**Outdoor police patrol robot**

**Who needs it**
- City police and the security firms of shopping districts. They want a visible patrol on fixed routes that films, talks to people and calls for help.

**What it must do**
- Drive at 1.3 m/s on paving, and turn round on a 4 m wide path.
- Take ramps of 10 degrees, up and down, wet or dry, and 15 mm lips with all wheels on the ground.
- Stop before stairs or a kerb edge, and when it touches someone ahead or behind.
- Film all round, and aim a zoom camera at any bearing within 4 s, from 5 degrees below level to 25 above.
- Show red and blue warning lights to all sides.
- Work an 8 h shift at 200 W on average, from a 48 V battery that can be changed on site without a hoist.

**Limits**
- At most 800 mm wide, 1,200 long and 1,800 high; under 170 kg.
- Room for 10 kg of later equipment.
- Rain and sun all year; IP54.
- Stays standing under a 200 N push at its top.
- Emergency stop to ISO 13850, on a mounting that takes a 150 N palm. Help button 750 to 1,000 mm high.

**Must fit**
- The mapping sensor our software needs: 103 mm across, 72 high, 0.83 kg, with a clear view all round. Its base has one 1/4-20 thread and two 4 mm dowel holes 88.9 apart.

**Volume and money**
- 100 a year.
- Making cost below €25,000 each; all tooling together below €80,000.

**Who makes it**
- Our shop cuts, bends, welds, turns, mills, prints and assembles. Regular suppliers cast, forge, mould, form sheet, lay up composites, extrude, cut gears, coat and build electronics.

**Design reasoning**

**1. Loads first**

I plan with 150 kg, later equipment included. I estimate the centre of mass at 362 mm high and 267 ahead of the rear axle, on a 560 wheelbase. The rear wheels then carry about 385 N each and the front ones 350 N. A 10 degree ramp asks 1,471 N x sin 10 x 0.14 m / 2 = 18 N m of each of two driven wheels.

**2. Steer like a car, not on castors**

- Two driven wheels with castors would turn on the spot. But a 280 mm castor with 40 of trail sweeps a 360 circle, and two fill 720 of the 800 allowed.
- Castors of 150 mm would fit. Pushing them up a 15 mm lip takes 0.75 of their load, or 526 N, and the drives give 486 N continuously.
- Steered 280 mm wheels need 0.50 of their load, or 354 N.

So the rear wheels drive and the front ones steer, 30 degrees inside and 22 outside. The nose sweeps a circle of about 3.4 m.

**3. Drives that also hold**

Each rear wheel has a 400 W motor on a 30:1 right-angle reducer: 1.27 N m x 30 x 0.9 = 34 N m, at 100 rpm or 1.47 m/s. The motor stands upright: laid in line, two drives of about 240 each wouldn't fit in the 224 between the cradle's side plates. Its 2 N m spring brake holds 60 N m at the wheel. An Oldham coupling takes up the offset between reducer and axle, so the wheel's load stays in two 6205 bearings.

The steering servo gives 14 N m, and 40 at its peak. Turning both wheels at standstill needs about 2 x 0.8 x 350 N x 0.02 m = 11 N m.

**4. Four wheels on the ground**

The rear wheels share a trailing cradle with 19 mm of travel each way. Each front wheel has its own swing arm, with 20 mm. The tie rods' balls lie level with the arms' pivots, so that a bump hardly steers.

**5. A mast carries the tower, not its skin**

A load-bearing cover would save the mast, but the head would have to come off before any cover did. Four 20 mm square aluminium posts on a 6 mm deck carry two shelves and the head plate. A 200 N push at 1,564 high puts 200 x 1,228 / 200 / 2 = 614 N into each post. The tower's halves then come off singly.

Under the deck lies a welded frame of 30 x 30 x 2 steel tube.

**6. One zoom camera in a turning head**

Fixed zoom cameras for every bearing would cost several times as much. One zoom and one wide-angle camera tilt behind a tinted visor, and the whole head pans on a crossed-roller bearing. At 60 degrees/s half a turn takes 3 s. A slip ring makes the pan endless.

The cameras' weight asks about 0.3 N m of the tilt motor, which gives 1.

The mapping sensor mustn't turn with the head. It stands on a fixed tube through the bearing, above everything else.

**7. Skins that the tooling budget allows**

An injection tool for a cover a metre long would, by my estimate, use up the €80,000 alone. Laid-up composite needs cheap moulds but many hours per cover. Vacuum-formed 3 mm ASA needs one simple tool per cover and stands sun. It demands draft, so the flanks lean in by about 1.5 degrees and the arches' inward returns are bonded strips.

**8. Touch, edges and stopping**

Rubber safety edges lie between the skin and steel beams or, at the front corners, a steel plate; the skin closes them after 3 mm. Laser sensors look at the floor 740 ahead of the front tyres' contact. Only the rear wheels brake, so wet paving matters. With friction of 0.4 I get 1.6 m/s2, and 0.65 m to stop from 1.3 m/s with 0.1 s of delay.

**How the pieces are made**

- Formed and routed ASA: base shell, doors, tower halves, neck ring, head dish, lamp ring, dome. The visor is formed polycarbonate.
- Injection-moulded: pods (200 a year) and hubcaps (400), small enough for modest tools.
- Printed nylon: bumpers, brackets, socket box, flap, reflectors, crown. Lenses are printed in resin and lacquered against ultraviolet light.
- Laser-cut or sawn steel, welded and powder coated: frame with its ballast bar, cradle, swing arms. The seats of the pivots' bushes are reamed after welding.
- Laser-cut aluminium: deck, shelves, head plate, turntable, yokes.
- Turned: axle housings, shafts, hubs, pins, bezels.

**Bought**

Motors, reducers, drivers, bearings, dampers, wheels, battery, computer, cameras, sensors, switches, seals.

**Cables**

- Power and most signals climb the mast through two grommets in each shelf.
- Leads to the cradle hang in free loops, as do the two Bowden cables that lift the brakes when a dead robot has to be pushed.
- The base shell's and tower's leads mostly part at two sockets on the deck.

**Order of assembly**

1. Weld and coat the frame; hang the dampers.
2. Build the cradle with its drives and bolt it in; then the front arms, hubs and steering.
3. Fit the battery, then the deck with its electronics and posts.
4. Lower the base shell over the mast.
5. Fit the shelves, head plate, pan gear, cameras, mapping sensor and hood.
6. Fit the pods, close the tower, then fit sills, doors and wheels.

To change the 18 kg battery, take off both doors (four screws each) and the right sill (two), unplug the battery, undo its own four screws, two at each end, and slide it out to the right.

**Check against the brief**

- Size: met. 706 wide, about 735 with the front wheels at full lock; 1,045 long; 1,600 high.
- Mass: 150 kg planned; to be weighed.
- Speed: met, 1.47 m/s. The controller holds it to 1.3, wet or dry, as nothing on board senses rain.
- Turning: met, about 3.4 m.
- Ramps: climbing met, with 18 of 34 N m and friction of 0.28 of the 0.4 on wet paving. Nose-down on a wet ramp: missed. The unloaded rear wheels need friction of 0.43 just to hold. So every route takes its ramps down tail first, where 0.28 is enough: nose-down, even a dry 0.6 brakes it by only 0.5 m/s2. Tail first the controller allows 0.5 m/s at most: with friction of 0.35 it then stops in 0.26 m, and the rear sensors look 0.5 m behind the tyres. The buyer has yet to be asked whether such routes will do; if not, the front wheels need brakes.
- Lips of 15 mm: met in the dry, with 19 mm of travel or more. From a standstill the rear wheels need friction of 0.50 to climb one, so wet lips are to be tested. At the 0.4 of wet paving they'd spin; the controller then backs off and takes a run-up.
- Stopping at an edge: 0.65 of 0.74 m on level wet paving; to be tested.
- Stopping on touch: missed. The edges cover the middle of nose and tail and part of the front corners, not the flanks. They must span the full width of nose and tail; what backs them at the corners, beside the lamps and wheels, has still to be worked out. Since a stop can take 0.65 m, scanner and sonars must also slow the robot near people, to a speed still to be worked out.
- Zoom aim: met, 3 s, -10 to 30 degrees.
- Filming all round: four body cameras, 90 degrees apart; to be tested.
- Warning lights: five pairs round the head. The visor takes the place of a sixth, so from straight ahead only the pairs 60 degrees to each side show; to be tested.
- Shift: met with a new pack, 8 h x 200 W = 1,600 of 1,920 Wh. At 80% capacity, the usual end of a pack's life, 1,536 Wh miss it, so it must be replaced before it falls below 84%. What frost takes is to be worked out.
- Battery change: met, without a hoist.
- Later equipment: 100 N in the middle of a 2 mm shelf, on a strip 120 wide between flanges 170 apart, gives 100 x 170 / 4 / 80 mm³ = 53 MPa at rest. Jolts are to be tested. Computer and router already fill the middles of the shelves, so its place and bracket must still be designed.
- IP54: to be tested. The base is open below, and its units are sealed one by one. How hot the tower's electronics get in the sun has still to be calculated.
- 200 N push: to be tested. With the suspension leaning I get 228 N at 150 kg, but only about 197 N at the 130 kg of an unladen robot without ballast. A steel bar of 440 x 130 x 25 therefore lies between the sill tubes, 288 ahead of the rear axle. Its 11 kg bring the robot to about 140 kg unladen: 228 x 140 / 150 = 213 N.
- Stop buttons: their circuit cuts all drives and closes the brakes; the yellow background that ISO 13850 asks for isn't in the model yet and must be added. The rest of that standard and the 150 N palm are to be tested. Someone the robot has run into couldn't reach a button at the back, so a second one sits on the front, 750 high and about 270 behind the nose. Whether it can be reached from the ground is to be tested.
- Help button: met, 875 high.
- Mapping sensor: met; it sits highest, on a 1/4-20 screw and two pins 88.9 apart, and its lowest beams, 15 degrees down, pass about 8 mm over the crown.
- Cost and tooling: not costed; both must be before release. Formed skins, printed small covers and a single zoom camera serve both.
- Known weak spot: the socket box has 0.1 mm of room on each side in the formed shell, which can vary by 0.8. Its opening will need dressing by hand.

The wider safety edges and the stop buttons' yellow background aren't in the model below yet. They, the speed near people, the buyer's answer about ramps and the sums still open above hold up its release, and the routes and speed limits above must be set before the first patrol.

design.py (build123d, millimetres) builds the pieces and their assembly, and ends with product, the parts list, where each made piece names the folder of its shop programs. Its other words: bodies: what moves as one, the first standing still; joins: how the copies of a body hold; joints: a tree, each at 0 in the pose drawn; stops: copies that meet at the end of a range; loops: pins that close a linkage; couples: gears, screws, belts and cables; rolls: how it runs on the floor; springs: their two ends; cables: drawn only; order: each copy with the way it comes from, and how far; show: about six seconds of the product at work; along: threaded on before the wire is fixed; carries: the load of its use; yearly: how many are made in a year; spec: the ratings, loads, sizes and flows of such a product; drives: what moves each axis. Part 1 of 5:

FILE: design.py
"""Four-wheel police patrol robot. x: its right, y: forward, z: up; the origin lies on the floor under the tower's axis."""

import math
from bisect import bisect
from functools import cache
from itertools import accumulate

from build123d import *


SIDES = (1, -1)  # right, left
CUT, KEEP = Mode.SUBTRACT, Mode.INTERSECT

# Wheels
WHEEL_R, TYRE_W, TRACK_X = 140, 80, 283
REAR_Y, FRONT_Y = -263, 297

# Base shell
WALL = 3  # of the formed skins
SKIRT_Z, PLUG_Z = 112, 90  # lower edge of the shell, and of the tool that forms it
ROOF = [(-490, 486), (-340, 492), (-150, 497), (0, 486), (200, 446), (300, 412), (390, 374), (460, 333), (520, 295), (570, 264)]  # y, z
BASE_RINGS = [  # share of the roof's height, half width, tail y, nose y, fullness behind, fullness ahead
    (0.00, 339, -482, 544, 5.2, 6.4),
    (0.27, 336, -475, 541, 5.0, 6.4),
    (0.51, 333.5, -459, 537, 4.9, 6.4),
    (0.68, 331.5, -439, 532, 4.9, 6.4),
    (0.85, 326, -410, 524, 4.6, 6.0),
    (0.93, 319, -387, 513, 3.9, 5.3),
    (0.975, 306, -362, 474, 2.9, 3.8),
    (1.00, 286, -330, 388, 2.2, 2.2),
    (1.012, 240, -280, 300, 2.0, 2.0),
]
# The flanks lean in by over a degree, to leave the tool
CROWN_Z = 508  # top of the tool, inside the tower's opening
LIP_X, LIP_ROUND, LIP_LAND, LIP_SLOPE, BROW_BLEND = 354, 10, 4, 55, 42  # flared arches
LIP_FOLLOWS = 0.75  # how much of the flank's curve a lip takes on
REAR_ARCH, FRONT_ARCH = (-255, 146, 169), (FRONT_Y, 152, 157)  # y, z, radius
RETURN_W, RETURN_T, RETURN_FOOT = 30, 2, 4  # the arches turn inward

# Tower
TOWER_RINGS = [  # z, half width, tail y, nose y, fullness
    (350, 320, -400, 410, 2.05),
    (430, 305, -360, 358, 2.05),
    (490, 293, -332, 328, 2.05),
    (540, 283, -311, 309, 2.07),
    (600, 274, -294, 294, 2.1),
    (735, 259, -268, 274, 2.17),
    (875, 246, -247, 260, 2.25),
    (1040, 232, -224, 245, 2.3),
    (1140, 224, -213, 235, 2.28),
    (1175, 218, -209, 227, 2.2),
    (1200, 208, -205, 212, 2.08),
    (1222, 194, -197, 193, 2.0),
    (1270, 160, -173, 149, 2.0),
]
TOWER_TOP = 1212
SEAM, BOND = 0.6, 0.1  # gap between covers; film of glue
FOOT_GAP, REAR_FOOT_Z = 7, 500  # the tower's lower edge stands clear of the deck, under the trim
TRIM_W, TRIM_T = 20, 2
COLLAR_LINE = [(-90, 1195), (-45, 1196), (0, 1195), (27, 1187), (42, 1165), (50, 1128), (55, 1060), (60, 930), (64, 828), (68, 748), (73, 711), (81, 695), (90, 691)]  # angle, z
LENS_Z, HELP_Z, MIC_Z, SONAR_Z = 1038, 875, 1110, 587
STOP_ZS = {1: 750, -1: 1137}  # on the front and the rear half
LENS_DISH, STOP_DISH = (40, 54, 8), (34, 41, 4)  # sunk round them: radius of the floor, of the rim, depth
LIGHT_SENSOR_AT, LIGHT_SENSOR_HOLE = (1124, 84.5), 6  # z and angle, beside the microphone
SONAR_ANGLES, SONAR_HOLE, BUTTON_HOLE = (29, 90, 151, -29, -90, -151), 19, 22.3
GILLS, GILL_R, GILL_DEPTH = [(586, 50), (526, 51), (466, 52)], 32, 3  # z and angle of the scoops behind the vents
VENT_X, VENT_SIZE = 146, (12, 26)
SEAM_SCREWS, SEAM_SCREW_Y = (585, 1148), -14  # z
SEAM_STRIPS, SEAM_STRIP_W, SEAM_STRIP_T = {"lower": (501, 605), "upper": (1126, 1203)}, 16, 2  # behind the seam
BEZEL_D, BEZEL_NECK, BEZEL_L, GLASS_D, CAMERA_PITCH = 69.6, 5, 26, 56, 29

# Openings and fittings of the base, each as corners (across, z, radius)
DOOR_LINE = [(-244, 100, 0), (-246, 290, 0), (-257, 460, 28), (-90, 471, 700), (125, 437, 700), (295, 372, 25), (318, 285, 0), (318, 100, 0)]
DOOR_FOOT_Z, SILL_L, SILL_BEND_X = 142, 216, 326.5
DOOR_SCREWS = {"rear": (-226, (380, 432)), "middle": (-20, (430,)), "front": (206, (376,))}  # y, heights
DECK_OPENING, DECK_OPENING_Y = (605, 500), 18
TAIL_LAMP, TAIL_LAMP_EYE = [(151, 175, 6), (241, 177, 6), (261, 296, 6), (207, 298, 6), (152, 240, 6)], (214, 236)
HEADLAMP, HEADLAMP_EYE = [(150, 274, 6), (184, 152, 14), (262, 154, 30), (296, 274, 10), (280, 284, 10)], (240, 226)
HEADLAMP_RIB = [(170, 268), (196, 172, 14), (254, 173), (254, 177), (199, 176, 10), (174, 268)]
REAR_BUMPER = [(-138, 100, 0), (138, 100, 0), (113, 163, 8), (-113, 163, 8)]
NOSE_NOTCH = [(-152, 100, 0), (152, 100, 0), (122, 222, 12), (-122, 222, 12)]
FRONT_BUMPER, FRONT_BUMPER_PROUD = [(-179, 100, 0), (179, 100, 0), (143, 250, 14), (-143, 250, 14)], 14
WING_TOP_Z, WING_END_X, NOSE_STRIP_Z = 135, 288, (257, 267)
FLAP_OPENING, FLAP_BOX_Y = [(-96, 254, 8), (96, 254, 8), (101, 368, 8), (-101, 368, 8)], -412
FLAP_HINGE, FLAP_LEAN, FLAP_W, FLAP_L, FLAP_TAB_R, FLAP_OPEN = (0, -437.5, 356), 20, 190, 100, 24, 118
CHARGE_X, CHARGE_Z, RELEASE_Z, FLAP_PIN_D = 40, 283, 338, 5  # socket, isolator, brake release and hinge pin behind the flap

# Side pods, in their own frame: origin at the lens, y up the skin, z outward
POD_X, POD_LEAN, POD_BACK, POD_H, POD_SLOPE, POD_STEP = 232, 5, -24, 41, 24, 10
POD_LINE = [(-84, 84, 83), (-84, -150, 700), (-40, -430, 46), (40, -430, 46), (84, -150, 700), (84, 84, 83)]
POD_CHEVRONS, CHEVRON_RISE = (-170, -243), 0.62  # tips of the sunk band's two edges
POD_LAMP = [(-32, -238, 2), (-6, -393, 3), (6, -393, 3), (32, -238, 2), (0, -255, 2)]
SPEAKER_Y, BAFFLE_T, POD_LED_Y, POD_SEAT, POD_PILLAR, POD_SEAL_T = -100, 2, -310, 28, 50, 2.5

# Head
HEAD_YAW = -5
HEAD_LINE = [(204.5, 1220), (202.5, 1253), (197.5, 1315), (193, 1348), (178, 1410), (147, 1472), (103, 1517), (60, 1540)]  # r, z
DISH_Z, RING_Z, BAND_ZS, CROWN_FOOT_Z, CROWN_TOP_Z = 1224, 1253, (1315, 1348), 1517, 1541
DOME_Z = 1340  # the bonded seam under the tape
VISOR_T, VISOR = 2.5, [(-124, RING_Z, 8), (124, RING_Z, 8), (113, 1400, 300), (84, 1482, 14), (-84, 1482, 14), (-113, 1400, 300)]
WINDOW = [(-92, 1300, 12), (92, 1300, 12), (92, 1410, 60), (70, 1468, 12), (-70, 1468, 12), (-92, 1410, 60)]
BEACON_SIZE, BEACON_HOLE, BEACON_Z, BEACON_PAIRS, BEACON_SPREAD = (38, 74), 8.5, 1299, (-150, -90, -30, 30, 150), 7.6
LIDAR_D, LIDAR_H, HEIGHT = 103, 72, 1600
LIDAR_THREAD, LIDAR_DOWEL_PCD, LIDAR_DOWEL_D, LIDAR_LEAD_Z = 6.35, 88.9, 4, 5  # the VLP-16's base: one 1/4-20 thread, two dowels, the lead at its side
DIAMOND_HEAD_L, DIAMOND_LAND, DIAMOND_WAIST = 5, 0.6, 2.8  # the second dowel is a stepped diamond pin
DIAMOND_SHANK_D, DIAMOND_SHANK_L, DIAMOND_PRESS = 3, 5, 0.01
V_RING_H, NECK_SEAL_Z, NECK_SEAL_W, NECK_GAP, HOOD_GAP, HOOD_GASKET, ACCESS_D = 6, 1203, 12, 3, 2, (5, 3), 9

# Frame
TUBE, TUBE_WALL, PLATE = 30, 2, 6
RAIL_X, RAIL_Z, RAIL_YS = 140, 315, (-395, 385)
GUSSET_H = 60  # between the bulkheads, under each rail
SILL_TUBE_YS, SILL_TUBE_Z, SILL_TUBE_L = (-55, 105), 128, 620
TRAY_T, BATTERY, BATTERY_SCREW_X, SILL_SCREW_X = 2, (500, 176, 150), 268, 297
BALLAST, BALLAST_DROP = (440, SILL_TUBE_YS[1] - SILL_TUBE_YS[0] - TUBE, 25), 4  # fills the room between the sill tubes; the tray drains through the gap above it
DECK_Z, DECK_X, DECK_BOLT_YS, BRACKET_X = 336, 285, (-180, 100), 270  # DECK_Z is its top
LINER_XS, LINER_YS, LINER_BOLT_YS = (128, 268), (232, 418), (252, 352)  # over the front wheels
DECK_WAYS = [(202, 180), (-202, 180)]  # grommets

# Behind the bumpers. A bump bends the skin in by 3, which closes a safety edge; the push then goes on into steel.
BEAMS, NOSE_STAY_X = [(501, 237), (-446, 138)], 107  # y, z of the tubes behind the front and the rear bumper
NOSE_PLATE = [(50, RAIL_YS[1]), (120, 445, 20), (170, 482, 20), (268, 482, 6), (268, 508, 3), (222, 527, 170), (150, 530, 6), (136, 490, 10), (36, 490, 8), (36, 538, 8)]  # its right half
NOSE_PLATE_Z, NOSE_PLATE_T, SCANNER_Y, SCANNER_SCREW_X = 117, 10, 505, 20  # the scanner sees 140 degrees through the notch
EDGE_T, EDGE_W, EDGE_L, WING_EDGE_XS = 8, 20, 240, (160, 262)
# The drop sensors meet the floor outside the track, 740 ahead of the front tyres and 500 behind the rear ones.
DROP_TABS = [(62, 476, 30), (85, -418, 145)]  # x, y, bearing from straight ahead
DROP_DIP, DROP_RUN, DROP_D, DROP_L = 16, 27, 18, 32

# Suspension and steering
PIN_D, PIVOT_HOLE, BOSS_D, BUSH_D, BUSH_FLANGE, END_PLAY = 16, 10.2, 32, 22, 2, 0.6
SHORT_GAP, LONG_GAP = 58, 108  # between the cheeks of a pivot; its bolt clamps them on a sleeve of that length, and the bushes run on the sleeve
CRADLE_GAPS = (SHORT_GAP, SHORT_GAP + 4)  # the right fork locates the cradle; in the left one it floats by 2 each way
CRADLE_Y, CHEEK_X, CHEEK_T, CRADLE_SWING = -123, 112, 8, 8
CRADLE_TUBES = [(-182, 125), (-340, 85)]  # y, z
ARM_X, ARM_Y, ARM_T, ARM_SWING = 45, 325, 10, 5
KINGPIN_X, EAR_T, KNUCKLE_BACK, KNUCKLE_W = 228, 11, (20, 34), 40
LUG_H, LUG_GAP, LUG_HOLE, EYE_BORE, REAR_DAMPER_X, DRIVER_HOLE = 25, 18, 8.2, 12, 60, 14
LEVER_END, SERVO_Y, SERVO_Z, CENTRE_PIN_X, STEER_RANGE = (-16, -70), 160, 190, 18, 27  # gives 30 degrees inside, 22 outside
LOCK_ANGLE, LOCK_FACE = 33, (14.5, 24)  # the inner knuckle's turn at its stop, just past the servo's range; the stop's ends, behind the spindle's axis
BALL_W, ROD_END_L, TIE_AF = 22, 48, 17
STEER_ARM_T, SERVO_SHAFT_D, ARM_KEYWAY, ARM_KEY_L, ARM_WASHER_T = 25, 16, (5, 10.3), 22, 3  # the key bears 40 MPa, and 114 at the servo's peak

# Axles, measured outward along x
DRIVE_RATIO, REDUCER_L, MOTOR_X, MOTOR_FOOT, MOTOR_PCD, REDUCER_PCD = 30, 90, 62, 80, 70, 100
REAR_BEARING_XS, HOUSING_END_X, CAP_PCD, CHEEK_BORE = (180, 221), 236, 63, 80
COUPLING_X, COUPLING_L, COUPLING_HUB_L, COUPLING_SCREW_Z, TONGUE = 127, 50, 20, 11, (8, 4)
PLUG_D, HUB_KEYWAY, MOTOR_KEYWAY, RELEASE_LEVER = 7, (8, 15.8), (5, 9.3), (-44, 135)
FRONT_BEARING_XS, SPACER_T = (266, 284), 4
HUB_FACE_X, HUB_END_X, WHEEL_PCD, WHEEL_PILOT, RIM_X, HUBCAP_D = 285, 292, 100, 60, 316, 200

# Mast and head drives
POST, POST_XY, POST_DOWEL_D, POST_DOWEL_HOLE, POST_DOWEL_XY = 20, 100, 3, 3.1, 6
HEAD_PLATE_Z, HEAD_PLATE_T, HEAD_PLATE_BORE, PAN_SEAT, PAN_MOTOR_BOSS = 1170, 8, 90, 2, 12
SHELF_T, TAB_W, PAD_T = 2, 24, 1.5
SHELVES = {"lower": (713, 735, 18.6, 26), "upper": (965, 987, 26.6, 48)}  # z, z and angle of the skin's screws, y of the pod's
PAN_BEARING, PAN_PCDS = (55, 120, 15), (65, 105)  # crossed-roller ring RU85
GEAR_MODULE, GEAR_TEETH, PINION_TEETH, GEAR_Z, GEAR_W, BACKLASH = 1.5, 90, 20, 1201, 10, 0.1
TURNTABLE_T, RIB_R, RIB_ANGLES, NECK_SCREW_R = 5, 174, (48, 132, -60, -120), 170
TILT_Z, YOKE_X, CRADLE_X, BRACKET_T = 1370, 78, 63, 3
PAN_HOME, TILT_HOME, HOME_HOLE, HOME_L, HOME_GAP = (112, -112.5), (29, -26), 8.5, 60, 1  # r and angle; y and z from the tilt axis
LIDAR_POST_D, LIDAR_POST_WALL, LIDAR_POST_ZS, POST_ENTRY_Z, POST_ENTRY_D, DIMPLE_D = 25, 3, (1139, 1521), 1478, 12, 3.3
CLEAR = {3: 3.4, 4: 4.5, 5: 5.5, 6: 6.6, 8: 9, 10: 10.5}
PITCH = {3: 0.5, 4: 0.7, 5: 0.8, 6: 1, 8: 1.25, 10: 1.5, 12: 1.75, 16: 2}
LEAD_IN = 0.5

# Electrics: size, and places on the deck, a shelf, the underside of the head plate or the turntable
UNITS = {
    "Servo driver": ((92, 76, 34), "deck", [(202, -130), (202, -20), (202, 90)]),
    "Converter": ((92, 80, 38), "deck", [(-202, 95)]),
    "Safety relay": ((92, 60, 50), "deck", [(-202, -135)]),
    "Contactor": ((56, 46, 62), "deck", [(0, -75), (0, -149)]),
    "Precharge relay": ((56, 30, 26), "deck", [(0, 87)]),
    "Fuse box": ((70, 70, 36), "deck", [(0, 10)]),
    "Harness socket": ((44, 40, 24), "deck", [(-110, 185), (-190, -214)]),
    "Computer": ((140, 124, 62), "lower", [(0, 0)]),
    "Recorder": ((64, 96, 40), "lower", [(168, 0)]),
    "Network switch": ((64, 96, 28), "lower", [(-168, 0)]),
    "Router": ((60, 110, 28), "upper", [(0, 0)]),
    "Amplifier": ((46, 80, 24), "upper", [(160, 0)]),
    "Navigation unit": ((46, 60, 22), "upper", [(-160, 0)]),
    "Fuse block": ((46, 70, 26), "head plate", [(-120, 0)]),
    "Lidar interface": ((46, 50, 24), "head plate", [(-45, -115)]),
    "Pan driver": ((40, 60, 22), "head plate", [(120, 0)]),
    "Tilt driver": ((40, 60, 22), "turntable", [(140, 0)]),
}
UNIT_EAR, SHELF_WAYS, FAN_XY, FAN_PITCH, GROMMET_HOLE = 7, [(102, -48), (-102, -48)], (80, 42), 50, 32
BOARD, BOARD_T, BOARD_XY, BOARD_HOLE_INSET, BOARD_LIFT = (90, 100), 1.6, (-202, -20), 5, 8
COVER, COVER_GAP, ENTRY = (100, 110, 32), 2, (12, 82)  # over the board: size, room of its gasket, slots that the plugs pass
COVER_SCREWS = [(sx * 45, sy * 61) for sx in SIDES for sy in SIDES]
BOARD_PLUGS = {
    "supply": (37, 34), "sonars": (37, 21), "drop sensors": (37, 6), "help": (37, -7), "computer": (37, -19), "drives": (37, -32),
    **{name: (-37, 13 * k - 32.5) for k, name in enumerate(("tail lamps", "beacons", "fans", "left pod", "right pod", "headlamps"))},
}

# Worked out from these
RAIL_FOOT_Z, TRAY_Z = RAIL_Z - TUBE / 2, SILL_TUBE_Z + TUBE / 2
BATTERY_Y, UPRIGHT_Y = sum(SILL_TUBE_YS) / 2, SILL_TUBE_YS[1] + TUBE
PIVOT_X = CHEEK_X + CHEEK_T / 2
COUPLING_SCREW_XS = (COUPLING_X + COUPLING_SCREW_Z, COUPLING_X + COUPLING_L - COUPLING_SCREW_Z)
KNUCKLE_H = SHORT_GAP + 2 * EAR_T
LEVER_Z = WHEEL_R + KNUCKLE_H / 2
BALL_Y, BALL_Z = FRONT_Y + LEVER_END[1], WHEEL_R  # level with the swing arms' pivots, so that a bump doesn't steer
TIE_XS = (CENTRE_PIN_X, KINGPIN_X + LEVER_END[0])
STEER_ARM_Z = BALL_Z + BALL_W / 2
FRONT_DAMPER_X = RAIL_X + TUBE / 2 + LUG_H
DAMPERS = {  # length as it stands, lever about the pivot, height of its lower eye over the pivot, swing
    "front": (RAIL_Z - WHEEL_R - ARM_T / 2 - LUG_H, FRONT_DAMPER_X - ARM_X, ARM_T / 2 + LUG_H, ARM_SWING),
    "rear": (RAIL_Z - CRADLE_TUBES[1][1] - TUBE / 2 - LUG_H, CRADLE_Y - CRADLE_TUBES[1][0], CRADLE_TUBES[1][1] + TUBE / 2 + LUG_H - WHEEL_R, CRADLE_SWING),
}
PINION_Y = -GEAR_MODULE * (GEAR_TEETH + PINION_TEETH) / 2
PLATE_TOP_Z = HEAD_PLATE_Z + HEAD_PLATE_T
PAN_Z, PAN_SEAT_R = PLATE_TOP_Z - PAN_SEAT, PAN_BEARING[1] / 2 + 0.02
GEAR_FOOT_Z, TURNTABLE_Z = PAN_Z + PAN_BEARING[2], DISH_Z + WALL
TABLE_TOP_Z = TURNTABLE_Z + TURNTABLE_T
X, Y, Z = Vector(1, 0, 0), Vector(0, 1, 0), Vector(0, 0, 1)
UP = (Align.CENTER, Align.CENTER, Align.MIN)


# ---------------------------------------------------------------- sketches and features

def frame(origin, z_dir=Z, x_dir=None):
    return Location(Plane(origin, x_dir=x_dir, z_dir=z_dir))


def outline(corners, grow=0):
    """A face through corners (u, v) or (u, v, radius), made larger all round by grow."""
    with BuildLine() as line:
        radii = [c[2] if len(c) > 2 else 0 for c in corners]
        points, ends = [Vector(c[0], c[1]) for c in corners], []
        for before, point, after, radius in zip(points[-1:] + points, points, points[1:] + points[:1], radii):
            back, on = (before - point).normalized(), (after - point).normalized()
            run = radius / math.tan(math.radians(back.get_angle(on)) / 2)
            ends.append((point + back * run, point + on * run))
            if radius:
                TangentArc(*ends[-1], tangent=-back)
        for a, b in zip(ends, ends[1:] + ends[:1]):
            if (a[1] - b[0]).length > 1e-4:
                Line(a[1], b[0])
    face = Face(line.wire().offset_2d(grow, Kind.INTERSECTION) if grow else line.wire())
    return face if face.normal_at().Z > 0 else -face


def chamfered(corners):
    """The points of a turned piece's half section; a third number is that corner's chamfer."""
    points = []
    for before, corner, after in zip(corners[-1:] + corners, corners, corners[1:] + corners[:1]):
        for other in (before, after) if len(corner) > 2 else (corner,):
            share = corner[2] / math.dist(other[:2], corner[:2]) if len(corner) > 2 else 0
            points.append(tuple(corner[k] + (other[k] - corner[k]) * share for k in (0, 1)))
    return points


def section(corners):
    """A half section through (r, z), to revolve about z."""
    return Plane.XZ * Face(Wire.make_polygon(chamfered(corners)))


def ring_section(bore, outside, height):
    return [(bore / 2, 0), (outside / 2, 0), (outside / 2, height), (bore / 2, height)]


def tapped(d, depth):
    """The room of a blind tapped hole under z = 0, with the drilled end below its thread."""
    core, end = round(d - PITCH[d] + 0.01, 1) / 2, depth + 3 * PITCH[d]
    return Solid.revolve(section([(0, 0), (0, -end - 0.6 * core), (core, -end), (core, -depth), (d / 2, -depth), (d / 2, 0)]), 360, Axis.Z)


def bolt_circle(pcd, count, start=0):
    return [polar(pcd / 2, start + 360 * k / count) for k in range(count)]


def flange(t, a, b, angle, length, holes=()):
    """A flange on the edge a to b of a sheet that lies left of it, bent up (or down) at a radius of 1.5 t. holes: (from its middle, from the bend, d)."""
    a, b, up, radius = Vector(*a), Vector(*b), math.copysign(1, angle), 1.5 * t
    along = (b - a).normalized()
    hinge = Axis(a + Z * (t / 2 + up * (t / 2 + radius)), -along * up)
    root_face = Face(Wire.make_polygon([a, b, b + Z * t, a + Z * t]))
    leaf = Solid.extrude(root_face, along.cross(Z) * length)
    for s, out, d in holes:
        leaf = leaf.cut(Solid.make_cylinder(d / 2, t, Plane((a + b) / 2 + along * s + along.cross(Z) * out)))
    return Solid.revolve(root_face, abs(angle), hinge).fuse(leaf.rotate(hinge, abs(angle)))


def gear_outline(teeth):
    """Involute teeth of 20 degrees; one tooth lies on +x."""
    pitch = GEAR_MODULE * teeth / 2
    base, tip, foot = pitch * math.cos(math.radians(20)), pitch + GEAR_MODULE, pitch - 1.25 * GEAR_MODULE
    involute = lambda r: math.tan(math.acos(base / r)) - math.acos(base / r)
    half = lambda r: math.degrees(math.pi / 2 / teeth - BACKLASH / 2 / pitch + involute(pitch) - involute(max(r, base)))
    radii = [max(base, foot) + (tip - max(base, foot)) * k / 4 for k in range(5)]
    with BuildLine() as line:
        for k in range(teeth):
            at = 360 * k / teeth
            for side in SIDES:
                Spline(*[polar(r, at + side * half(r)) for r in radii])
                if foot < base:
                    Line(polar(foot, at + side * half(base)), polar(base, at + side * half(base)))
            ThreePointArc(polar(tip, at - half(tip)), polar(tip, at), polar(tip, at + half(tip)))
            ThreePointArc(polar(foot, at + half(foot)), polar(foot, at + 180 / teeth), polar(foot, at + 360 / teeth - half(foot)))
    return Face(line.wire())


def flipped(corners, side=-1):
    return [(side * c[0], *c[1:]) for c in corners]


def box_line(u0, u1, v0, v1, radius=0):
    return [(u0, v0, radius), (u1, v0, radius), (u1, v1, radius), (u0, v1, radius)]


def keyway_line(width, reach):
    """A hub's keyway to DIN 6885, on +x."""
    return outline(box_line(0, reach, -width / 2, width / 2))


def from_side(face, side, inner):
    """An outline (y, z) drawn through a flank, from x = inner outward: its sketch, and the way out."""
    return Plane.YZ.offset(side * inner) * face, X * side


def from_end(face, end, inner):
    """An outline (x, z) drawn through the nose (1) or the tail (-1)."""
    return Plane.XZ.offset(-end * inner) * face, Y * end


def prism(opening):
    face, way = opening
    return Solid.extrude(face, way * 300)


# ---------------------------------------------------------------- skins

def table(rows, at):
    """The row at that value of the first column, on curves through the rows that never overshoot them."""
    k = min(max(bisect([r[0] for r in rows], at) - 1, 0), len(rows) - 2)
    rate = lambda i: [(v - u) / (rows[i + 1][0] - rows[i][0]) for u, v in zip(rows[i], rows[i + 1])]
    mean = lambda a, b: [2 * p * q / (p + q) if p * q > 0 else 0 for p, q in zip(a, b)]
    first, last = mean(rate(max(k - 1, 0)), rate(k)), mean(rate(k), rate(min(k + 1, len(rows) - 2)))
    h = rows[k + 1][0] - rows[k][0]
    t = (at - rows[k][0]) / h
    return [(1 + 2 * t) * (1 - t) ** 2 * a + t * (1 - t) ** 2 * h * p + t * t * (3 - 2 * t) * b + t * t * (t - 1) * h * q
            for a, b, p, q in zip(rows[k], rows[k + 1], first, last)][1:]


def root(f, low, high):
    """Where f changes its sign between low and high."""
    below = f(low) < 0
    for _ in range(36):
        mid = (low + high) / 2
        low, high = (mid, high) if (f(mid) < 0) == below else (low, mid)
    return mid


def polar(radius, angle):
    return radius * math.cos(math.radians(angle)), radius * math.sin(math.radians(angle))


def oval(angle, fullness):
    """A point of the unit superellipse."""
    c, s = polar(1, angle)
    k = (abs(c) ** fullness + abs(s) ** fullness) ** (-1 / fullness)
    return c * k, s * k


BASE_RUN = [0, *accumulate(math.hypot(400 * (b[0] - a[0]), b[1] - a[1], (b[3] - a[3]) / 2) for a, b in zip(BASE_RINGS, BASE_RINGS[1:]))]
BASE_ROWS = [(run, *ring) for run, ring in zip(BASE_RUN, BASE_RINGS)]


def base_point(run, angle):
    """The base's outside: run counts up from the skirt, angle from the right flank toward the nose."""
    share, half, tail, nose, behind, ahead = table(BASE_ROWS, run)
    front = 0.5 + 0.5 * math.tanh(4 * math.sin(math.radians(angle)))
    c, s = oval(angle, behind + (ahead - behind) * front)
    y = s * (-tail + (nose + tail) * front)
    return Vector(half * c, y, PLUG_Z + share * (table(ROOF, y)[0] - PLUG_Z))


def tower_point(z, angle):
    """The tower's outside."""
    half, tail, nose, fullness = table(TOWER_RINGS, z)
    c, s = oval(angle, fullness)
    return Vector(half * c, s * (-tail + (nose + tail) * (1 + s) / 2), z)


def normal(skin, u, angle):
    return (skin(u, angle + 0.2) - skin(u, angle - 0.2)).cross(skin(u + 0.5, angle) - skin(u - 0.5, angle)).normalized()


def skin_rings(skin, first, last, count, step, depth):
    """Sections of a skin, that deep under its outside; the first lies level, and so does the tower's last."""
    rings = []
    for k in range(count + 1):
        u, points = first + (last - first) * k / count, []
        for angle in range(-90, 91, step):
            n = normal(skin, u, angle)
            if k == 0 or (k == count and skin is tower_point):
                n = Vector(n.X, n.Y, 0) / (1 - n.Z ** 2)
            p = skin(u, angle) - n * depth
            points.append(Vector(p.X if abs(angle) < 90 else 0, p.Y, p.Z))
        rings.append(points)
    return rings


def lofted(rings):
    """The solid through the right halves of its sections."""
    wires = []
    for points in rings:
        ends = [Vector(points[1].X, 0, 0), Vector(-points[-2].X, 0, 0)]
        left = [Vector(-p.X, p.Y, p.Z) for p in points[::-1]]
        wires.append(Wire([Edge.make_spline(half, ways, parameters=list(range(len(points))), scale=False) for half, ways in ((points, ends), (left, ends[::-1]))]))
    return Solid.make_loft(wires)


@cache
def base_body(depth=0):
    rings = skin_rings(base_point, 0, BASE_RUN[-1], 24, 5, depth)
    for size, level in ((1 - 0.08 * k, (k / 8) ** 2) for k in range(1, 9)):
        roof = [Vector(p.X * size, p.Y * size, p.Z + table(ROOF, p.Y * size)[0] - table(ROOF, p.Y)[0]) for p in rings[24]]
        rings.append([p + Z * (CROWN_Z - depth - p.Z) * level for p in roof])
    return lofted(rings)


def tower_rings(depth):
    past = depth > 0
    return skin_rings(tower_point, TOWER_RINGS[0][0] - past, TOWER_RINGS[-1][0] + past, 46, 9, depth)


@cache
def tower_body(depth=0):
    return lofted(tower_rings(depth))


def in_base(p):
    """Negative inside the base's body, positive outside."""
    share = (p.Z - PLUG_Z) / (table(ROOF, p.Y)[0] - PLUG_Z)
    if share > 1:
        return 1
    _, half, tail, nose, behind, ahead = table(BASE_ROWS, table([(r[1], r[0]) for r in BASE_ROWS], share)[0])
    fullness, end = (ahead, nose) if p.Y > 0 else (behind, tail)
    return abs(p.X / half) ** fullness + (p.Y / end) ** fullness - 1


def flank_x(y, z):
    return root(lambda x: in_base(Vector(x, y, z)), 0, 400)


def lip_section(arch, angle):
    """The middle of the lip's round at that angle of a right arch, how far the lip leans with the flank, and the way at any lean."""
    y, z, radius = arch
    out = Vector(0, *polar(1, angle))
    edge = Vector(0, y, z) + out * (LIP_LAND + (radius / abs(out.Y) if out.Z < 0 else radius))
    past, x = edge + out * LIP_ROUND, flank_x(edge.Y, edge.Z)
    lean = math.degrees(math.atan(LIP_FOLLOWS * (x - flank_x(past.Y, past.Z)) / LIP_ROUND))
    return edge + X * (LIP_X + (x - BASE_RINGS[0][1]) * LIP_FOLLOWS - LIP_ROUND), lean, lambda a: out * polar(1, a)[0] - X * polar(1, a)[1]


def brow(arch, depth):
    """The flare over a right wheel: a rounded lip that blends into the flank."""
    low = math.degrees(math.asin((arch[1] - SKIRT_Z + 13) / arch[2])) + depth / 5
    sections = []
    for k in range(31):
        hub, lean, way = lip_section(arch, -low + (180 + 2 * low) * k / 30)
        steep = LIP_SLOPE + lean
        lip = hub + way(steep - 90) * LIP_ROUND
        knee = lip + way(steep) * root(lambda s: in_base(lip + way(steep) * s), 0, 70)
        fall = root(lambda a: in_base(knee + way(a) * BROW_BLEND), -20, 120) + 9
        knee -= way((steep + fall) / 2 - 90) * (depth / math.cos(math.radians(steep - fall) / 2))
        foot = knee + way(fall) * BROW_BLEND
        top, mid, lip = (hub + way(a - 90) * (LIP_ROUND - depth) for a in (lean, (lean + steep) / 2, steep))
        bore = top - way(lean) * (24 - depth) / math.cos(math.radians(lean))
        corners = [foot, bore - way(0) * 40 + X * (240 - depth - bore.X), bore, top]
        sections.append(Wire([Edge.make_three_point_arc(top, mid, lip), Edge.make_bezier(lip, knee - way(steep) * 3, foot),
                              *(Edge.make_line(a, b) for a, b in zip(corners, corners[1:]))]))
    return Solid.make_loft(sections)


@cache
def base_plug(depth=0):
    """The base with its four flares, as one solid."""
    brows = [brow(arch, depth) for arch in (REAR_ARCH, FRONT_ARCH)]
    return base_body(depth).fuse(*brows, *(b.mirror(Plane.YZ) for b in brows))


def base_normal(p):
    return Vector(*(in_base(p + way) - in_base(p - way) for way in (X, Y, Z))).normalized()


def on_flank(y, z, side=1):
    p = Vector(side * flank_x(y, z), y, z)
    return frame(p, base_normal(p))


def on_end(x, z, end):
    p = Vector(x, end * root(lambda y: in_base(Vector(x, end * y, z)), 0, 560), z)
    return frame(p, base_normal(p))


def on_tower(z, angle):
    """A frame on the tower's outside: z outward, x level."""
    n = normal(tower_point, z, angle)
    return frame(tower_point(z, angle), n, Z.cross(n))


def foot_z(angle):
    """The height at which the tower meets the base."""
    return root(lambda z: in_base(tower_point(z, angle)), TOWER_RINGS[0][0], 520)


def head_line(depth):
    line = Edge.make_spline([Vector(r, 0, z) for r, z in HEAD_LINE])
    return Edge.make_spline([line @ (k / 16) + (line % (k / 16)).cross(Y) * depth for k in range(17)])


@cache
def head_body(depth=0):
    line = head_line(depth)
    corners = [line @ 1, Z * (line @ 1).Z, Z * (line @ 0).Z, line @ 0]
    face = Face(Wire([line, *(Edge.make_line(a, b) for a, b in zip(corners, corners[1:]))]))
    return Solid.revolve(face, 360, Axis.Z)


def on_head(z, angle, depth=0):
    line = head_line(depth)
    share = root(lambda s: (line @ s).Z - z, 0, 1)
    return Rot(0, 0, angle) * frame(line @ share, Y.cross(line % share), Y)


def layer(low, high):
    return Solid.make_box(1400, 1400, high - low, Plane((-700, -700, low)))


# ---------------------------------------------------------------- covers of the base

def arch_line(arch):
    y, z, radius = arch
    return outline([(y - radius, 100), (y + radius, 100), (y + radius, z + radius, radius), (y - radius, z + radius, radius)])


def base_openings():
    """What is routed out of the formed base shell."""
    flank = outline(DOOR_LINE).fuse(arch_line(REAR_ARCH), arch_line(FRONT_ARCH)).clean().face()
    length, width = DECK_OPENING
    deck = outline(box_line(-width / 2, width / 2, DECK_OPENING_Y - length / 2, DECK_OPENING_Y + length / 2, width / 2))
    openings = [(Plane.XY.offset(360) * deck, Z), from_end(outline(REAR_BUMPER), -1, 400), from_end(outline(FLAP_OPENING), -1, 400), from_end(outline(NOSE_NOTCH), 1, 400)]
    for side in SIDES:
        openings += [from_side(flank, side, 270), from_end(outline(flipped(TAIL_LAMP, side)), -1, 380), from_end(outline(flipped(HEADLAMP, side)), 1, 400),
                     from_end(outline(flipped(box_line(WING_END_X, 370, 95, WING_TOP_Z, 6), side)), 1, 440)]
    return openings


@cache
def make_base_shell():
    with BuildPart() as shell:
        add(base_plug())
        add(layer(0, SKIRT_Z), mode=CUT)
        add([prism(opening) for opening in base_openings()], mode=CUT)
        add(base_plug(WALL), mode=CUT)
    return shell.part


def door_line():
    return outline(DOOR_LINE, -2 * SEAM).cut(arch_line(REAR_ARCH), arch_line(FRONT_ARCH), outline(box_line(-400, 400, 0, DOOR_FOOT_Z))).face()


@cache
def make_right_door():
    with BuildPart() as door:
        add(base_plug())
        add(prism(from_side(door_line(), 1, 270)), mode=KEEP)
        add(base_plug(WALL), mode=CUT)
        with Locations(*[on_flank(y, z) for y, heights in DOOR_SCREWS.values() for z in heights]):
            Cylinder(CLEAR[6] / 2, 20, mode=CUT)
    return door.part


def mirrored(part):
    with BuildPart() as other:
        mirror(part, about=Plane.YZ)
    return other.part


def make_left_door():
    return mirrored(make_right_door())


def return_span(arch, cover):
    """The angles round an arch between which it belongs to the door or to the shell."""
    (y, z, radius), (a, b) = arch, DOOR_LINE[1:3] if arch is REAR_ARCH else DOOR_LINE[-3:-1]
    foot = math.degrees(math.atan(((DOOR_FOOT_Z if cover == "door" else SKIRT_Z) + 1 - z) / radius))
    seam_y = a[0] + (b[0] - a[0]) * (z + radius - a[1]) / (b[1] - a[1])
    seam = math.degrees(math.acos((seam_y - y) / radius))
    return (foot, seam - 0.7) if (arch is REAR_ARCH) == (cover == "door") else (seam + 0.7, 180 - foot)


@cache
def make_arch_return(arch, cover, side=1):
    """The inward flange of a wheel arch. It would lock the skin on its tool, so it is a bonded strip"""
    if side < 0:
        return mirrored(make_arch_return(arch, cover))
    (first, last), sections = return_span(arch, cover), []
    for k in range(15):
        hub, lean, way = lip_section(arch, first + (last - first) * k / 14)
        inside, land = hub + way(lean - 90) * (LIP_ROUND - WALL + 0.2), way(lean) / math.cos(math.radians(lean))
        edge = inside - land * (LIP_LAND + (inside - hub).dot(way(0)))
        corners = [(0, 0), (RETURN_FOOT, 0), (RETURN_FOOT, RETURN_T), (RETURN_T, 2 * RETURN_T), (RETURN_T, RETURN_W), (0, RETURN_W)]
        sections.append(Wire.make_polygon([edge + land * u - X * v for u, v in corners]))
    with BuildPart() as strip:
        add(Solid.make_loft(sections))
    return strip.part


@cache
def make_shell_bracket(which, side=1):
    """Bonded under the shell's shoulder: it stands on the deck and takes the door's screws"""
    if side < 0:
        return mirrored(make_shell_bracket(which))
    y, heights = DOOR_SCREWS[which]
    with BuildPart() as bracket:
        with Locations((BRACKET_X + 62, y, heights[-1] - 18)):
            Box(100, 90, 150, align=UP)
        add(base_body(WALL + 5), mode=CUT)
        with BuildSketch(Plane.XZ.offset(-y)):
            Polygon((BRACKET_X - 12, DECK_Z), (350, DECK_Z), (350, 510), (BRACKET_X + 22, 510), (BRACKET_X + 22, DECK_Z + 50), (BRACKET_X - 12, DECK_Z + 18))
        extrude(amount=9, both=True)
        add(base_body(WALL + BOND), mode=KEEP)
        with Locations(frame((BRACKET_X, y, DECK_Z), -Z), *[on_flank(y, z) * Pos(0, 0, -WALL) for z in heights]):
            Cylinder(7 / 2, 2 * 12, mode=CUT)
    return bracket.part


SILL_FLANGES = [((0, -SILL_L / 2), (0, SILL_L / 2), 90, 34)]


@cache
def make_sill():
    """It closes the sill tubes' ends and backs the door's lower edge; x points outward from its bend."""
    with BuildPart() as sill:
        extrude(outline([(0, -SILL_L / 2), (0, SILL_L / 2), (-42, SILL_L / 2 - 12, 6), (-42, 12 - SILL_L / 2, 6)]), amount=BRACKET_T)
        with Locations(*[(SILL_SCREW_X - SILL_BEND_X, y - BATTERY_Y) for y in SILL_TUBE_YS]):
            Hole(CLEAR[6] / 2)
        add([flange(BRACKET_T, *bend) for bend in SILL_FLANGES])
    return sill.part


@cache
def make_rear_bumper():
    with BuildPart() as bumper:
        add(prism(from_end(outline(REAR_BUMPER, 12), -1, 400)))
        add(base_body(WALL + BOND), mode=KEEP)
        add(prism(from_end(outline(REAR_BUMPER, -SEAM), -1, 410)) & base_body(-2))
        add(base_body(9), mode=CUT)
        add(layer(0, SKIRT_Z), mode=CUT)
    return bumper.part


def overlay(face, proud):
    """A bar that lies on the nose."""
    with BuildPart() as bar:
        add(prism(from_end(face, 1, 440)))
        add(base_body(-proud), mode=KEEP)
        add(base_body(-BOND), mode=CUT)
    return bar.part


def make_front_bumper():
    return overlay(outline(FRONT_BUMPER).cut(outline(NOSE_NOTCH), outline(box_line(-200, 200, 0, SKIRT_Z))).face(), FRONT_BUMPER_PROUD)


@cache
def make_bumper_wing(side=1):
    if side < 0:
        return mirrored(make_bumper_wing())
    return overlay(outline(box_line(0, WING_END_X, SKIRT_Z, WING_TOP_Z)).cut(outline(FRONT_BUMPER, SEAM / 2)).face(), 8)


def make_nose_strip():
    return overlay(outline(box_line(-146, 146, *NOSE_STRIP_Z, 3)), 2)


LAMPS = {"tail": (TAIL_LAMP, TAIL_LAMP_EYE, -1), "head": (HEADLAMP, HEADLAMP_EYE, 1)}
LENS_BACK, BOWL_DEPTH, LED_D, LED_FINS = 5.5, 24, 26, 14  # under the shell's outside


@cache
def make_lamp_lens(which, side=1):
    """It fills its opening from inside, with a rim behind the shell and a bull's eye over the LED; a rib follows the headlamp's inner and lower edge."""
    if side < 0:
        return mirrored(make_lamp_lens(which))
    line, eye, end = LAMPS[which]
    with BuildPart() as lens:
        add(prism(from_end(outline(line, 5), end, 380)))
        add(base_body(WALL + BOND), mode=KEEP)
        add(prism(from_end(outline(line, -SEAM), end, 390)) & base_body(-BOND))
        if which == "head":
            add(prism(from_end(outline(HEADLAMP_RIB), end, 400)) & base_body(-1))
        add(base_body(LENS_BACK), mode=CUT)
        with Locations(on_end(*eye, end) * Pos(0, 0, -2)):
            Torus(25, 3)
            Cone(17, 8, 4, align=UP)
    return lens.part


@cache
def make_reflector(which, side=1):
    if side < 0:
        return mirrored(make_reflector(which))
    line, eye, end = LAMPS[which]
    floor = on_end(*eye, end) * Pos(0, 0, -BOWL_DEPTH)
    with BuildPart() as reflector:
        add(prism(from_end(outline(line, 4), end, 380)))
        add(base_body(9), mode=CUT)
        with Locations(floor):
            Cone(LED_D / 2 + 4, 36, BOWL_DEPTH, align=UP)
        add(base_body(LENS_BACK + BOND), mode=KEEP)
        with Locations(floor * Pos(0, 0, 4)):
            Cone(LED_D / 2 + 1, 32, BOWL_DEPTH - 4, align=UP, mode=CUT)
            Cylinder(LED_D / 2 + BOND, 10, mode=CUT)
    return reflector.part


FLAP_AT = Pos(FLAP_HINGE) * Rot(90 - FLAP_LEAN, 0, 0)  # x along the hinge, y up the flap, z outward
FLAP_DEVICES = [(CHARGE_X, CHARGE_Z), (-CHARGE_X, CHARGE_Z), (0, RELEASE_Z)]


def make_socket_box():
    """The tub behind the charging flap, with the hinge's two eyes. It is wet inside: isolator, socket and brake release seal against its floor."""
    with BuildPart() as tub:
        add(prism(from_end(outline(FLAP_OPENING, -BOND), -1, -FLAP_BOX_Y)))
        add(base_body(-BOND), mode=KEEP)
        add(prism(from_end(outline(FLAP_OPENING, -4), -1, WALL - FLAP_BOX_Y)), mode=CUT)
        with BuildSketch(Plane(FLAP_AT).offset(2)):
            with Locations((0, 8 - FLAP_L)):
                Rectangle(20, 18)
        extrude(amount=-19)
        with Locations(FLAP_AT * Pos(0, 8 - FLAP_L, 2)):
            Cylinder(10.1 / 2, 2 * 1.5, mode=CUT)
        with Locations(FLAP_AT):
            Cylinder(FLAP_PIN_D / 2 + BOND, 260, rotation=(0, 90, 0), mode=CUT)
        with Locations(*[(x, FLAP_BOX_Y, z) for x, z in FLAP_DEVICES]):
            Cylinder(BUTTON_HOLE / 2, 20, rotation=(90, 0, 0), mode=CUT)
    return tub.part


def make_flap():
    with BuildPart() as flap:
        with BuildSketch(Plane.XY.offset(2)):
            add(outline([(-FLAP_W / 2, 0), (6 - FLAP_W / 2, -FLAP_L, 6), (FLAP_W / 2 - 6, -FLAP_L, 6), (FLAP_W / 2, 0)]))
            with Locations((0, 4 - FLAP_L)):
                Circle(FLAP_TAB_R)
        extrude(amount=WALL)
        Cylinder(5.2, FLAP_W + 1, rotation=(0, 90, 0))
        extrude(outline(box_line(8 - FLAP_W / 2, FLAP_W / 2 - 8, -65, 0)), amount=2)  # stiffens it against a hand at its stop
        Cylinder(FLAP_PIN_D / 2 + 0.25, FLAP_W + 1, rotation=(0, 90, 0), mode=CUT)
        with Locations((0, 8 - FLAP_L, 2)):
            Cylinder(10.1 / 2, 2 * 1.5, mode=CUT)
    return flap.part


HUBCAP_FACE = [(HUBCAP_D / 2, 0), (HUBCAP_D / 2 - 0.1, 3), (83, 12), (80, 12), (77, 4.5), (30, 8), (25, 16), (0, 17)]  # r, z
HUBCAP_BACK = [(HUBCAP_D / 2 - 2.6, 0), (HUBCAP_D / 2 - 2.8, 1.6), (83, 9), (81.6, 9), (78.7, 1.8), (28.6, 5.5), (23.6, 13.5), (0, 14.5)]
SPOKE, FAN = box_line(23, 84, -5.6, 5.6, 5), [(42, -8), (77, -21), (77, 21), (42, 8)]
CLIP, CLIP_W = [(87.2, 8), (87.7, -20), (89, -20), (90.6, -16), (89.9, -15.2), (89.9, 0), (90.7, 0), (90.9, 6)], 16


def hubcap_body(line, depth=0):
    """Five double spokes and five fans in a bright ring."""
    with BuildPart() as body:
        revolve(section([(0, 0), *line]))
        spoke = tapered(SPOKE, (1, -depth), (10 - 0.4 * depth, -1 - depth), (13 - depth, -3 - 0.5 * depth))
        with PolarLocations(0, 5), Locations(*[Rot(0, 0, 3 * side) * Pos(0, 5 * side) for side in SIDES]):
            add(spoke)
        with PolarLocations(0, 5, start_angle=36):
            add(tapered(FAN, (1, 1 - depth), (10.5 - depth, -3 - 0.6 * depth)))
    return body.part


@cache
def make_hubcap():
    """Four clips catch in the rim."""
    face, back = hubcap_body(HUBCAP_FACE), hubcap_body(HUBCAP_BACK, 2.4)
    clip = Solid.revolve(section(CLIP), 360, Axis.Z) & tapered(box_line(-CLIP_W / 2, CLIP_W / 2, 70, 100), (-21, 0), (9, 1))
    with BuildPart() as cap:
        add(face)
        add(back, mode=CUT)
        with PolarLocations(0, 4):
            add(clip)
    return cap.part


# ---------------------------------------------------------------- covers of the tower

POD_AT = Pos(POD_X, 0, LENS_Z) * Rot(0, -POD_LEAN, 0) * frame((0, 0, 0), X, Y)


def gill_tools(depth):
    return [Solid.make_cylinder(GILL_R + depth, 170, Plane(on_tower(z, a) * frame((-85, 0, GILL_R - GILL_DEPTH), X, Z))) for z, angle in GILLS for a in (angle, 180 - angle)]


def dish_tools(end, depth):
    """The dishes round a half's lens and stop button."""
    tools = []
    for z, (floor, rim, sunk) in ((LENS_Z, LENS_DISH), (STOP_ZS[end], STOP_DISH)):
        foot, high = floor + depth * math.tan(math.atan2(sunk, rim - floor) / 2), sunk + 2
        tools.append(Solid.make_cone(foot, foot + (rim - floor) * high / sunk, high, Plane(on_tower(z, 90 * end)).offset(-sunk - depth)))
    return tools


def hollows(end, depth):
    return dish_tools(end, depth) + (gill_tools(depth) if end > 0 else [])


@cache
def tower_plug(end, depth=0):
    return tower_body(depth).cut(*hollows(end, depth))


def lens_seat(end):
    return on_tower(LENS_Z, 90 * end) * Pos(0, 0, -LENS_DISH[2])


def stop_seat(end):
    return on_tower(STOP_ZS[end], 90 * end) * Pos(0, 0, -STOP_DISH[2])


def foot_edge(angle):
    return tower_point(foot_z(angle) + FOOT_GAP, angle)


def under_arc(a, b, c):
    corners = [c, (c[0], 340), (a[0], 340), a]
    return Face(Wire([Edge.make_three_point_arc(a, b, c), *(Edge.make_line(p, q) for p, q in zip(corners, corners[1:]))]))


def tower_openings(end):
    """What is routed out of the front (1) or rear (-1) half."""
    lean = math.cos(math.radians(POD_LEAN))
    pod = outline([(u, LENS_Z + v * lean, r) for u, v, r in POD_LINE], 2 * SEAM)
    openings = [from_side(pod, side, 150) for side in SIDES]
    if end > 0:
        edge = {a: foot_edge(a) - Z * run_out for a, run_out in ((-3, 0), (29, 0), (58, 3), (48, 3), (90, 0), (132, 3))}
        openings += [from_side(under_arc(*[(edge[a].Y, edge[a].Z) for a in (-3, 29, 58)]), side, 150) for side in SIDES]
        openings.append(from_end(under_arc(*[(edge[a].X, edge[a].Z) for a in (48, 90, 132)]), 1, 200))
        w, h = VENT_SIZE
        openings += [from_end(outline(box_line(x - w / 2, x + w / 2, z - h / 2, z + h / 2, w / 2)), 1, 200) for z, _ in GILLS for x in (VENT_X, -VENT_X)]
    return openings


def seam_screws():
    angle = lambda z: root(lambda a: tower_point(z, a).Y - SEAM_SCREW_Y, -20, 0)
    return [on_tower(z, a) * Rot(0, 0, turn) for z in SEAM_SCREWS for a, turn in ((angle(z), 0), (180 - angle(z), 180))]


def skin_screws(end):
    return [on_tower(z, end * a) for _, z, angle, _ in SHELVES.values() for a in (angle, 180 - angle)]


def tower_holes(end):
    """The drilled holes of a half: place and diameter."""
    holes = [(lens_seat(end), 70), (stop_seat(end), BUTTON_HOLE)] + [(on_tower(HELP_Z, 90), BUTTON_HOLE), (on_tower(*LIGHT_SENSOR_AT), LIGHT_SENSOR_HOLE)] * (end > 0)
    holes += [(on_tower(SONAR_Z, a), SONAR_HOLE) for a in SONAR_ANGLES if a * end > 0]
    holes += [(at, CLEAR[5]) for at in skin_screws(end) + (seam_screws() if end < 0 else [])]
    return holes + [(on_tower(MIC_Z, 90) * Pos(*spot), 3) for spot in [(0, 0), *bolt_circle(20, 6)] if end > 0]

@cache
def make_tower_half(end):
    with BuildPart() as half:
        add(tower_plug(end))
        low = foot_edge(90).Z - 2 if end > 0 else REAR_FOOT_Z
        with Locations((0, end * (250 + SEAM / 2), low)):
            Box(800, 500, TOWER_TOP - low, align=UP, mode=KEEP)
        add(tower_plug(end, WALL), mode=CUT)
        add([prism(opening) for opening in tower_openings(end)], mode=CUT)
        add([Solid.make_cylinder(d / 2, 20, Plane(at).offset(-15)) for at, d in tower_holes(end)], mode=CUT)
    return half.part


@cache
def make_seam_block():
    """Bonded into the front half; the rear half is screwed to its crowned face"""
    crown = 420
    with BuildPart() as block:
        with Locations((14, 0, -12)):
            Box(44, 14, 12, align=UP)
        with Locations((0, 0, -crown)):
            Cylinder(crown, 20, rotation=(90, 0, 0), mode=KEEP)
        Hole(6 / 2)
        with Locations((-SEAM_SCREW_Y, 0)):
            Box(SEAM_STRIP_W + 1, 20, 2 * SEAM_STRIP_T, mode=CUT)
    return block.part


@cache
def make_seam_strip(which):
    """Stuck into the front half, it laps the seam and presses on the rear half"""
    low, high = SEAM_STRIPS[which]
    corners = box_line(-SEAM_STRIP_W / 2, SEAM_STRIP_W / 2, 0.3 - WALL - SEAM_STRIP_T, 0.3 - WALL)
    with BuildPart() as strip:
        add(Solid.make_loft([Wire.make_polygon([(on_tower(low + (high - low) * k / 8, 0) * Pos(u, 0, v)).position for u, v, _ in corners]) for k in range(9)]))
    return strip.part


def trim(path, end):
    """A strip on the tower's skin along (z, angle), and its mirror image. It is cut at the seam, so that each half of the tower comes off with its own."""
    points, sections = [tower_point(*spot) for spot in path], []
    for k, spot in enumerate(path):
        along = X if k == 0 else -X if k == len(path) - 1 else (points[k + 1] - points[k - 1]).normalized()
        across = normal(tower_point, *spot).cross(along).normalized()
        out = along.cross(across)
        corners = [(-TRIM_W / 2, -0.4), (TRIM_W / 2, -0.4), (TRIM_W / 2 - 1.5, TRIM_T), (1.5 - TRIM_W / 2, TRIM_T)]
        sections.append(Wire.make_polygon([points[k] + across * u + out * v for u, v in corners]))
    with BuildPart() as strip:
        add(Solid.make_loft(sections))
        with Locations((0, end * (250 + SEAM / 2), 0)):
            Box(800, 500, HEIGHT, align=UP, mode=KEEP)
        mirror(about=Plane.YZ)
    return strip.part


def make_foot_trim(end):
    rows = [(a, foot_z(a) + TRIM_W / 2 + 1.5) for a in range(-120, 121, 15)]
    return trim([(table(rows, a)[0], a) for a in range(-90, 91, 6)], end)


def make_collar_trim(end):
    run = [0, *accumulate(math.hypot(4 * (b[0] - a[0]), b[1] - a[1]) for a, b in zip(COLLAR_LINE, COLLAR_LINE[1:]))]
    rows = [(s, z, angle) for s, (angle, z) in zip(run, COLLAR_LINE)]
    return trim([table(rows, run[-1] * k / 56) for k in range(57)], end)


def tapered(corners, *levels):
    """An outline lofted through levels (z, how much larger it is there)."""
    return Solid.make_loft([outline(corners, grow).outer_wire().moved(Pos(0, 0, z)) for z, grow in levels], ruled=True)


def pod_block(height, depth=0):
    """The pod's outline, nearly upright through the skin and then sloping in."""
    return tapered(POD_LINE, (POD_BACK - depth, -depth), (-0.3 * depth, -0.6 - depth), (height - depth, -POD_SLOPE - 0.6 * depth))


def pod_body(depth=0):
    """The pod's outside, or its inside that deep under it: with the sunk chevron, the lamp's recess and the funnel round the lens."""
    (top, bottom), rise = POD_CHEVRONS, 100 * CHEVRON_RISE
    chevron = [(0, top), (-100, top + rise), (-100, bottom + rise), (0, bottom), (100, bottom + rise), (100, top + rise)]
    funnel = [(0, POD_SEAT), (35 + depth, POD_SEAT), (35.2 + depth, POD_H - 7 - 0.6 * depth), (50 + 0.2 * depth, POD_H + 1 - depth), (0, POD_H + 1)]
    with BuildPart() as body:
        add(pod_block(POD_H, depth))
        with BuildPart(mode=CUT):
            add(tapered(chevron, (1 - depth, depth - 1), (POD_H + 1, depth + 0.5)))
            add(pod_block(POD_H - POD_STEP, depth), mode=CUT)
        add(tapered(POD_LAMP, (POD_H - 5 - depth, 0.2 + depth), (POD_H + 1, 0.4 + depth)), mode=CUT)
        revolve(section(funnel), mode=CUT)
    return body.part


def pod_screw_y(shelf):
    return SHELVES[shelf][0] - LENS_Z - 18


POD_BOLTS = [(side * row[3], pod_screw_y(shelf)) for shelf, row in SHELVES.items() for side in SIDES]


@cache
def make_pod():
    outside, inside = pod_body(), pod_body(WALL)
    with BuildPart() as pod:
        add(outside)
        with BuildPart(mode=CUT):
            add(inside)
            with Locations(*[(*spot, POD_BACK + POD_PILLAR) for spot in POD_BOLTS]):
                Cone(4.6, 4.9, 16, align=UP, mode=CUT)
                Cylinder(5 / 2, 10, align=UP)
        grille = [(11 * (k + row % 2 / 2), -52 - 10 * row) for row in range(12) for k in range(-5, 6)]
        with Locations(*[(x, y, POD_H) for x, y in grille if abs(x) < 39 and math.hypot(x, y) > 56 and y > POD_CHEVRONS[0] + 11 + CHEVRON_RISE * abs(x)]):
            Cylinder(2.7, 2 * WALL + 1, mode=CUT)
        with Locations((0, POD_LED_Y, POD_H)):
            Box(16.2, 70.2, 40, mode=CUT)
    return pod.part


@cache
def make_pod_seal(side=1):
    """Foam tape round the pod's wall; the edge of the tower's opening squeezes it by a third"""
    if side < 0:
        return mirrored(make_pod_seal())
    wall = lambda grow: POD_AT * tapered(POD_LINE, (POD_BACK, grow), (-POD_BACK, grow - 1.2))
    with BuildPart() as seal:
        add(wall(POD_SEAL_T))
        add(tower_body(1), mode=KEEP)
        add([wall(0), tower_body(11)], mode=CUT)
    return seal.part


@cache
def make_speaker_baffle():
    """Bonded behind the grille, it shuts the holes that would let rain past the speaker"""
    half, tip = 47, POD_CHEVRONS[0] + 5
    with BuildPart() as baffle:
        extrude(outline([(0, tip, 6), (half, tip + half * CHEVRON_RISE, 4), (half, -42, 4), (-half, -42, 4), (-half, tip + half * CHEVRON_RISE, 4)]), amount=BAFFLE_T)
        Hole(50.5)
        with Locations((0, SPEAKER_Y)):
            Hole(28)
        with Locations(*POD_BOLTS[2:]):
            Hole(5.5)
    return baffle.part


@cache
def make_pod_lens():
    with BuildPart() as lens:
        extrude(outline(POD_LAMP), amount=5)
        with Locations((0, POD_LED_Y, 5)):
            Box(16, 70, 1.2, align=UP)
    return lens.part


BEZEL = [(10, -BEZEL_L), (38, -BEZEL_L, 0.5), (38, -BEZEL_NECK), (BEZEL_D / 2, -BEZEL_NECK), (BEZEL_D / 2, 0, 0.5), (GLASS_D / 2 + 0.5, 0, 2),
         (GLASS_D / 2 + 0.5, -6), (24, -6), (24, 5 - BEZEL_L), (10, 5 - BEZEL_L)]


@cache
def make_bezel():
    with BuildPart() as bezel:
        revolve(section(BEZEL))
        with Locations((0, 0, -BEZEL_L)), GridLocations(CAMERA_PITCH, CAMERA_PITCH, 2, 2):
            Cylinder(3 / 2, 12, mode=CUT)
    return bezel.part
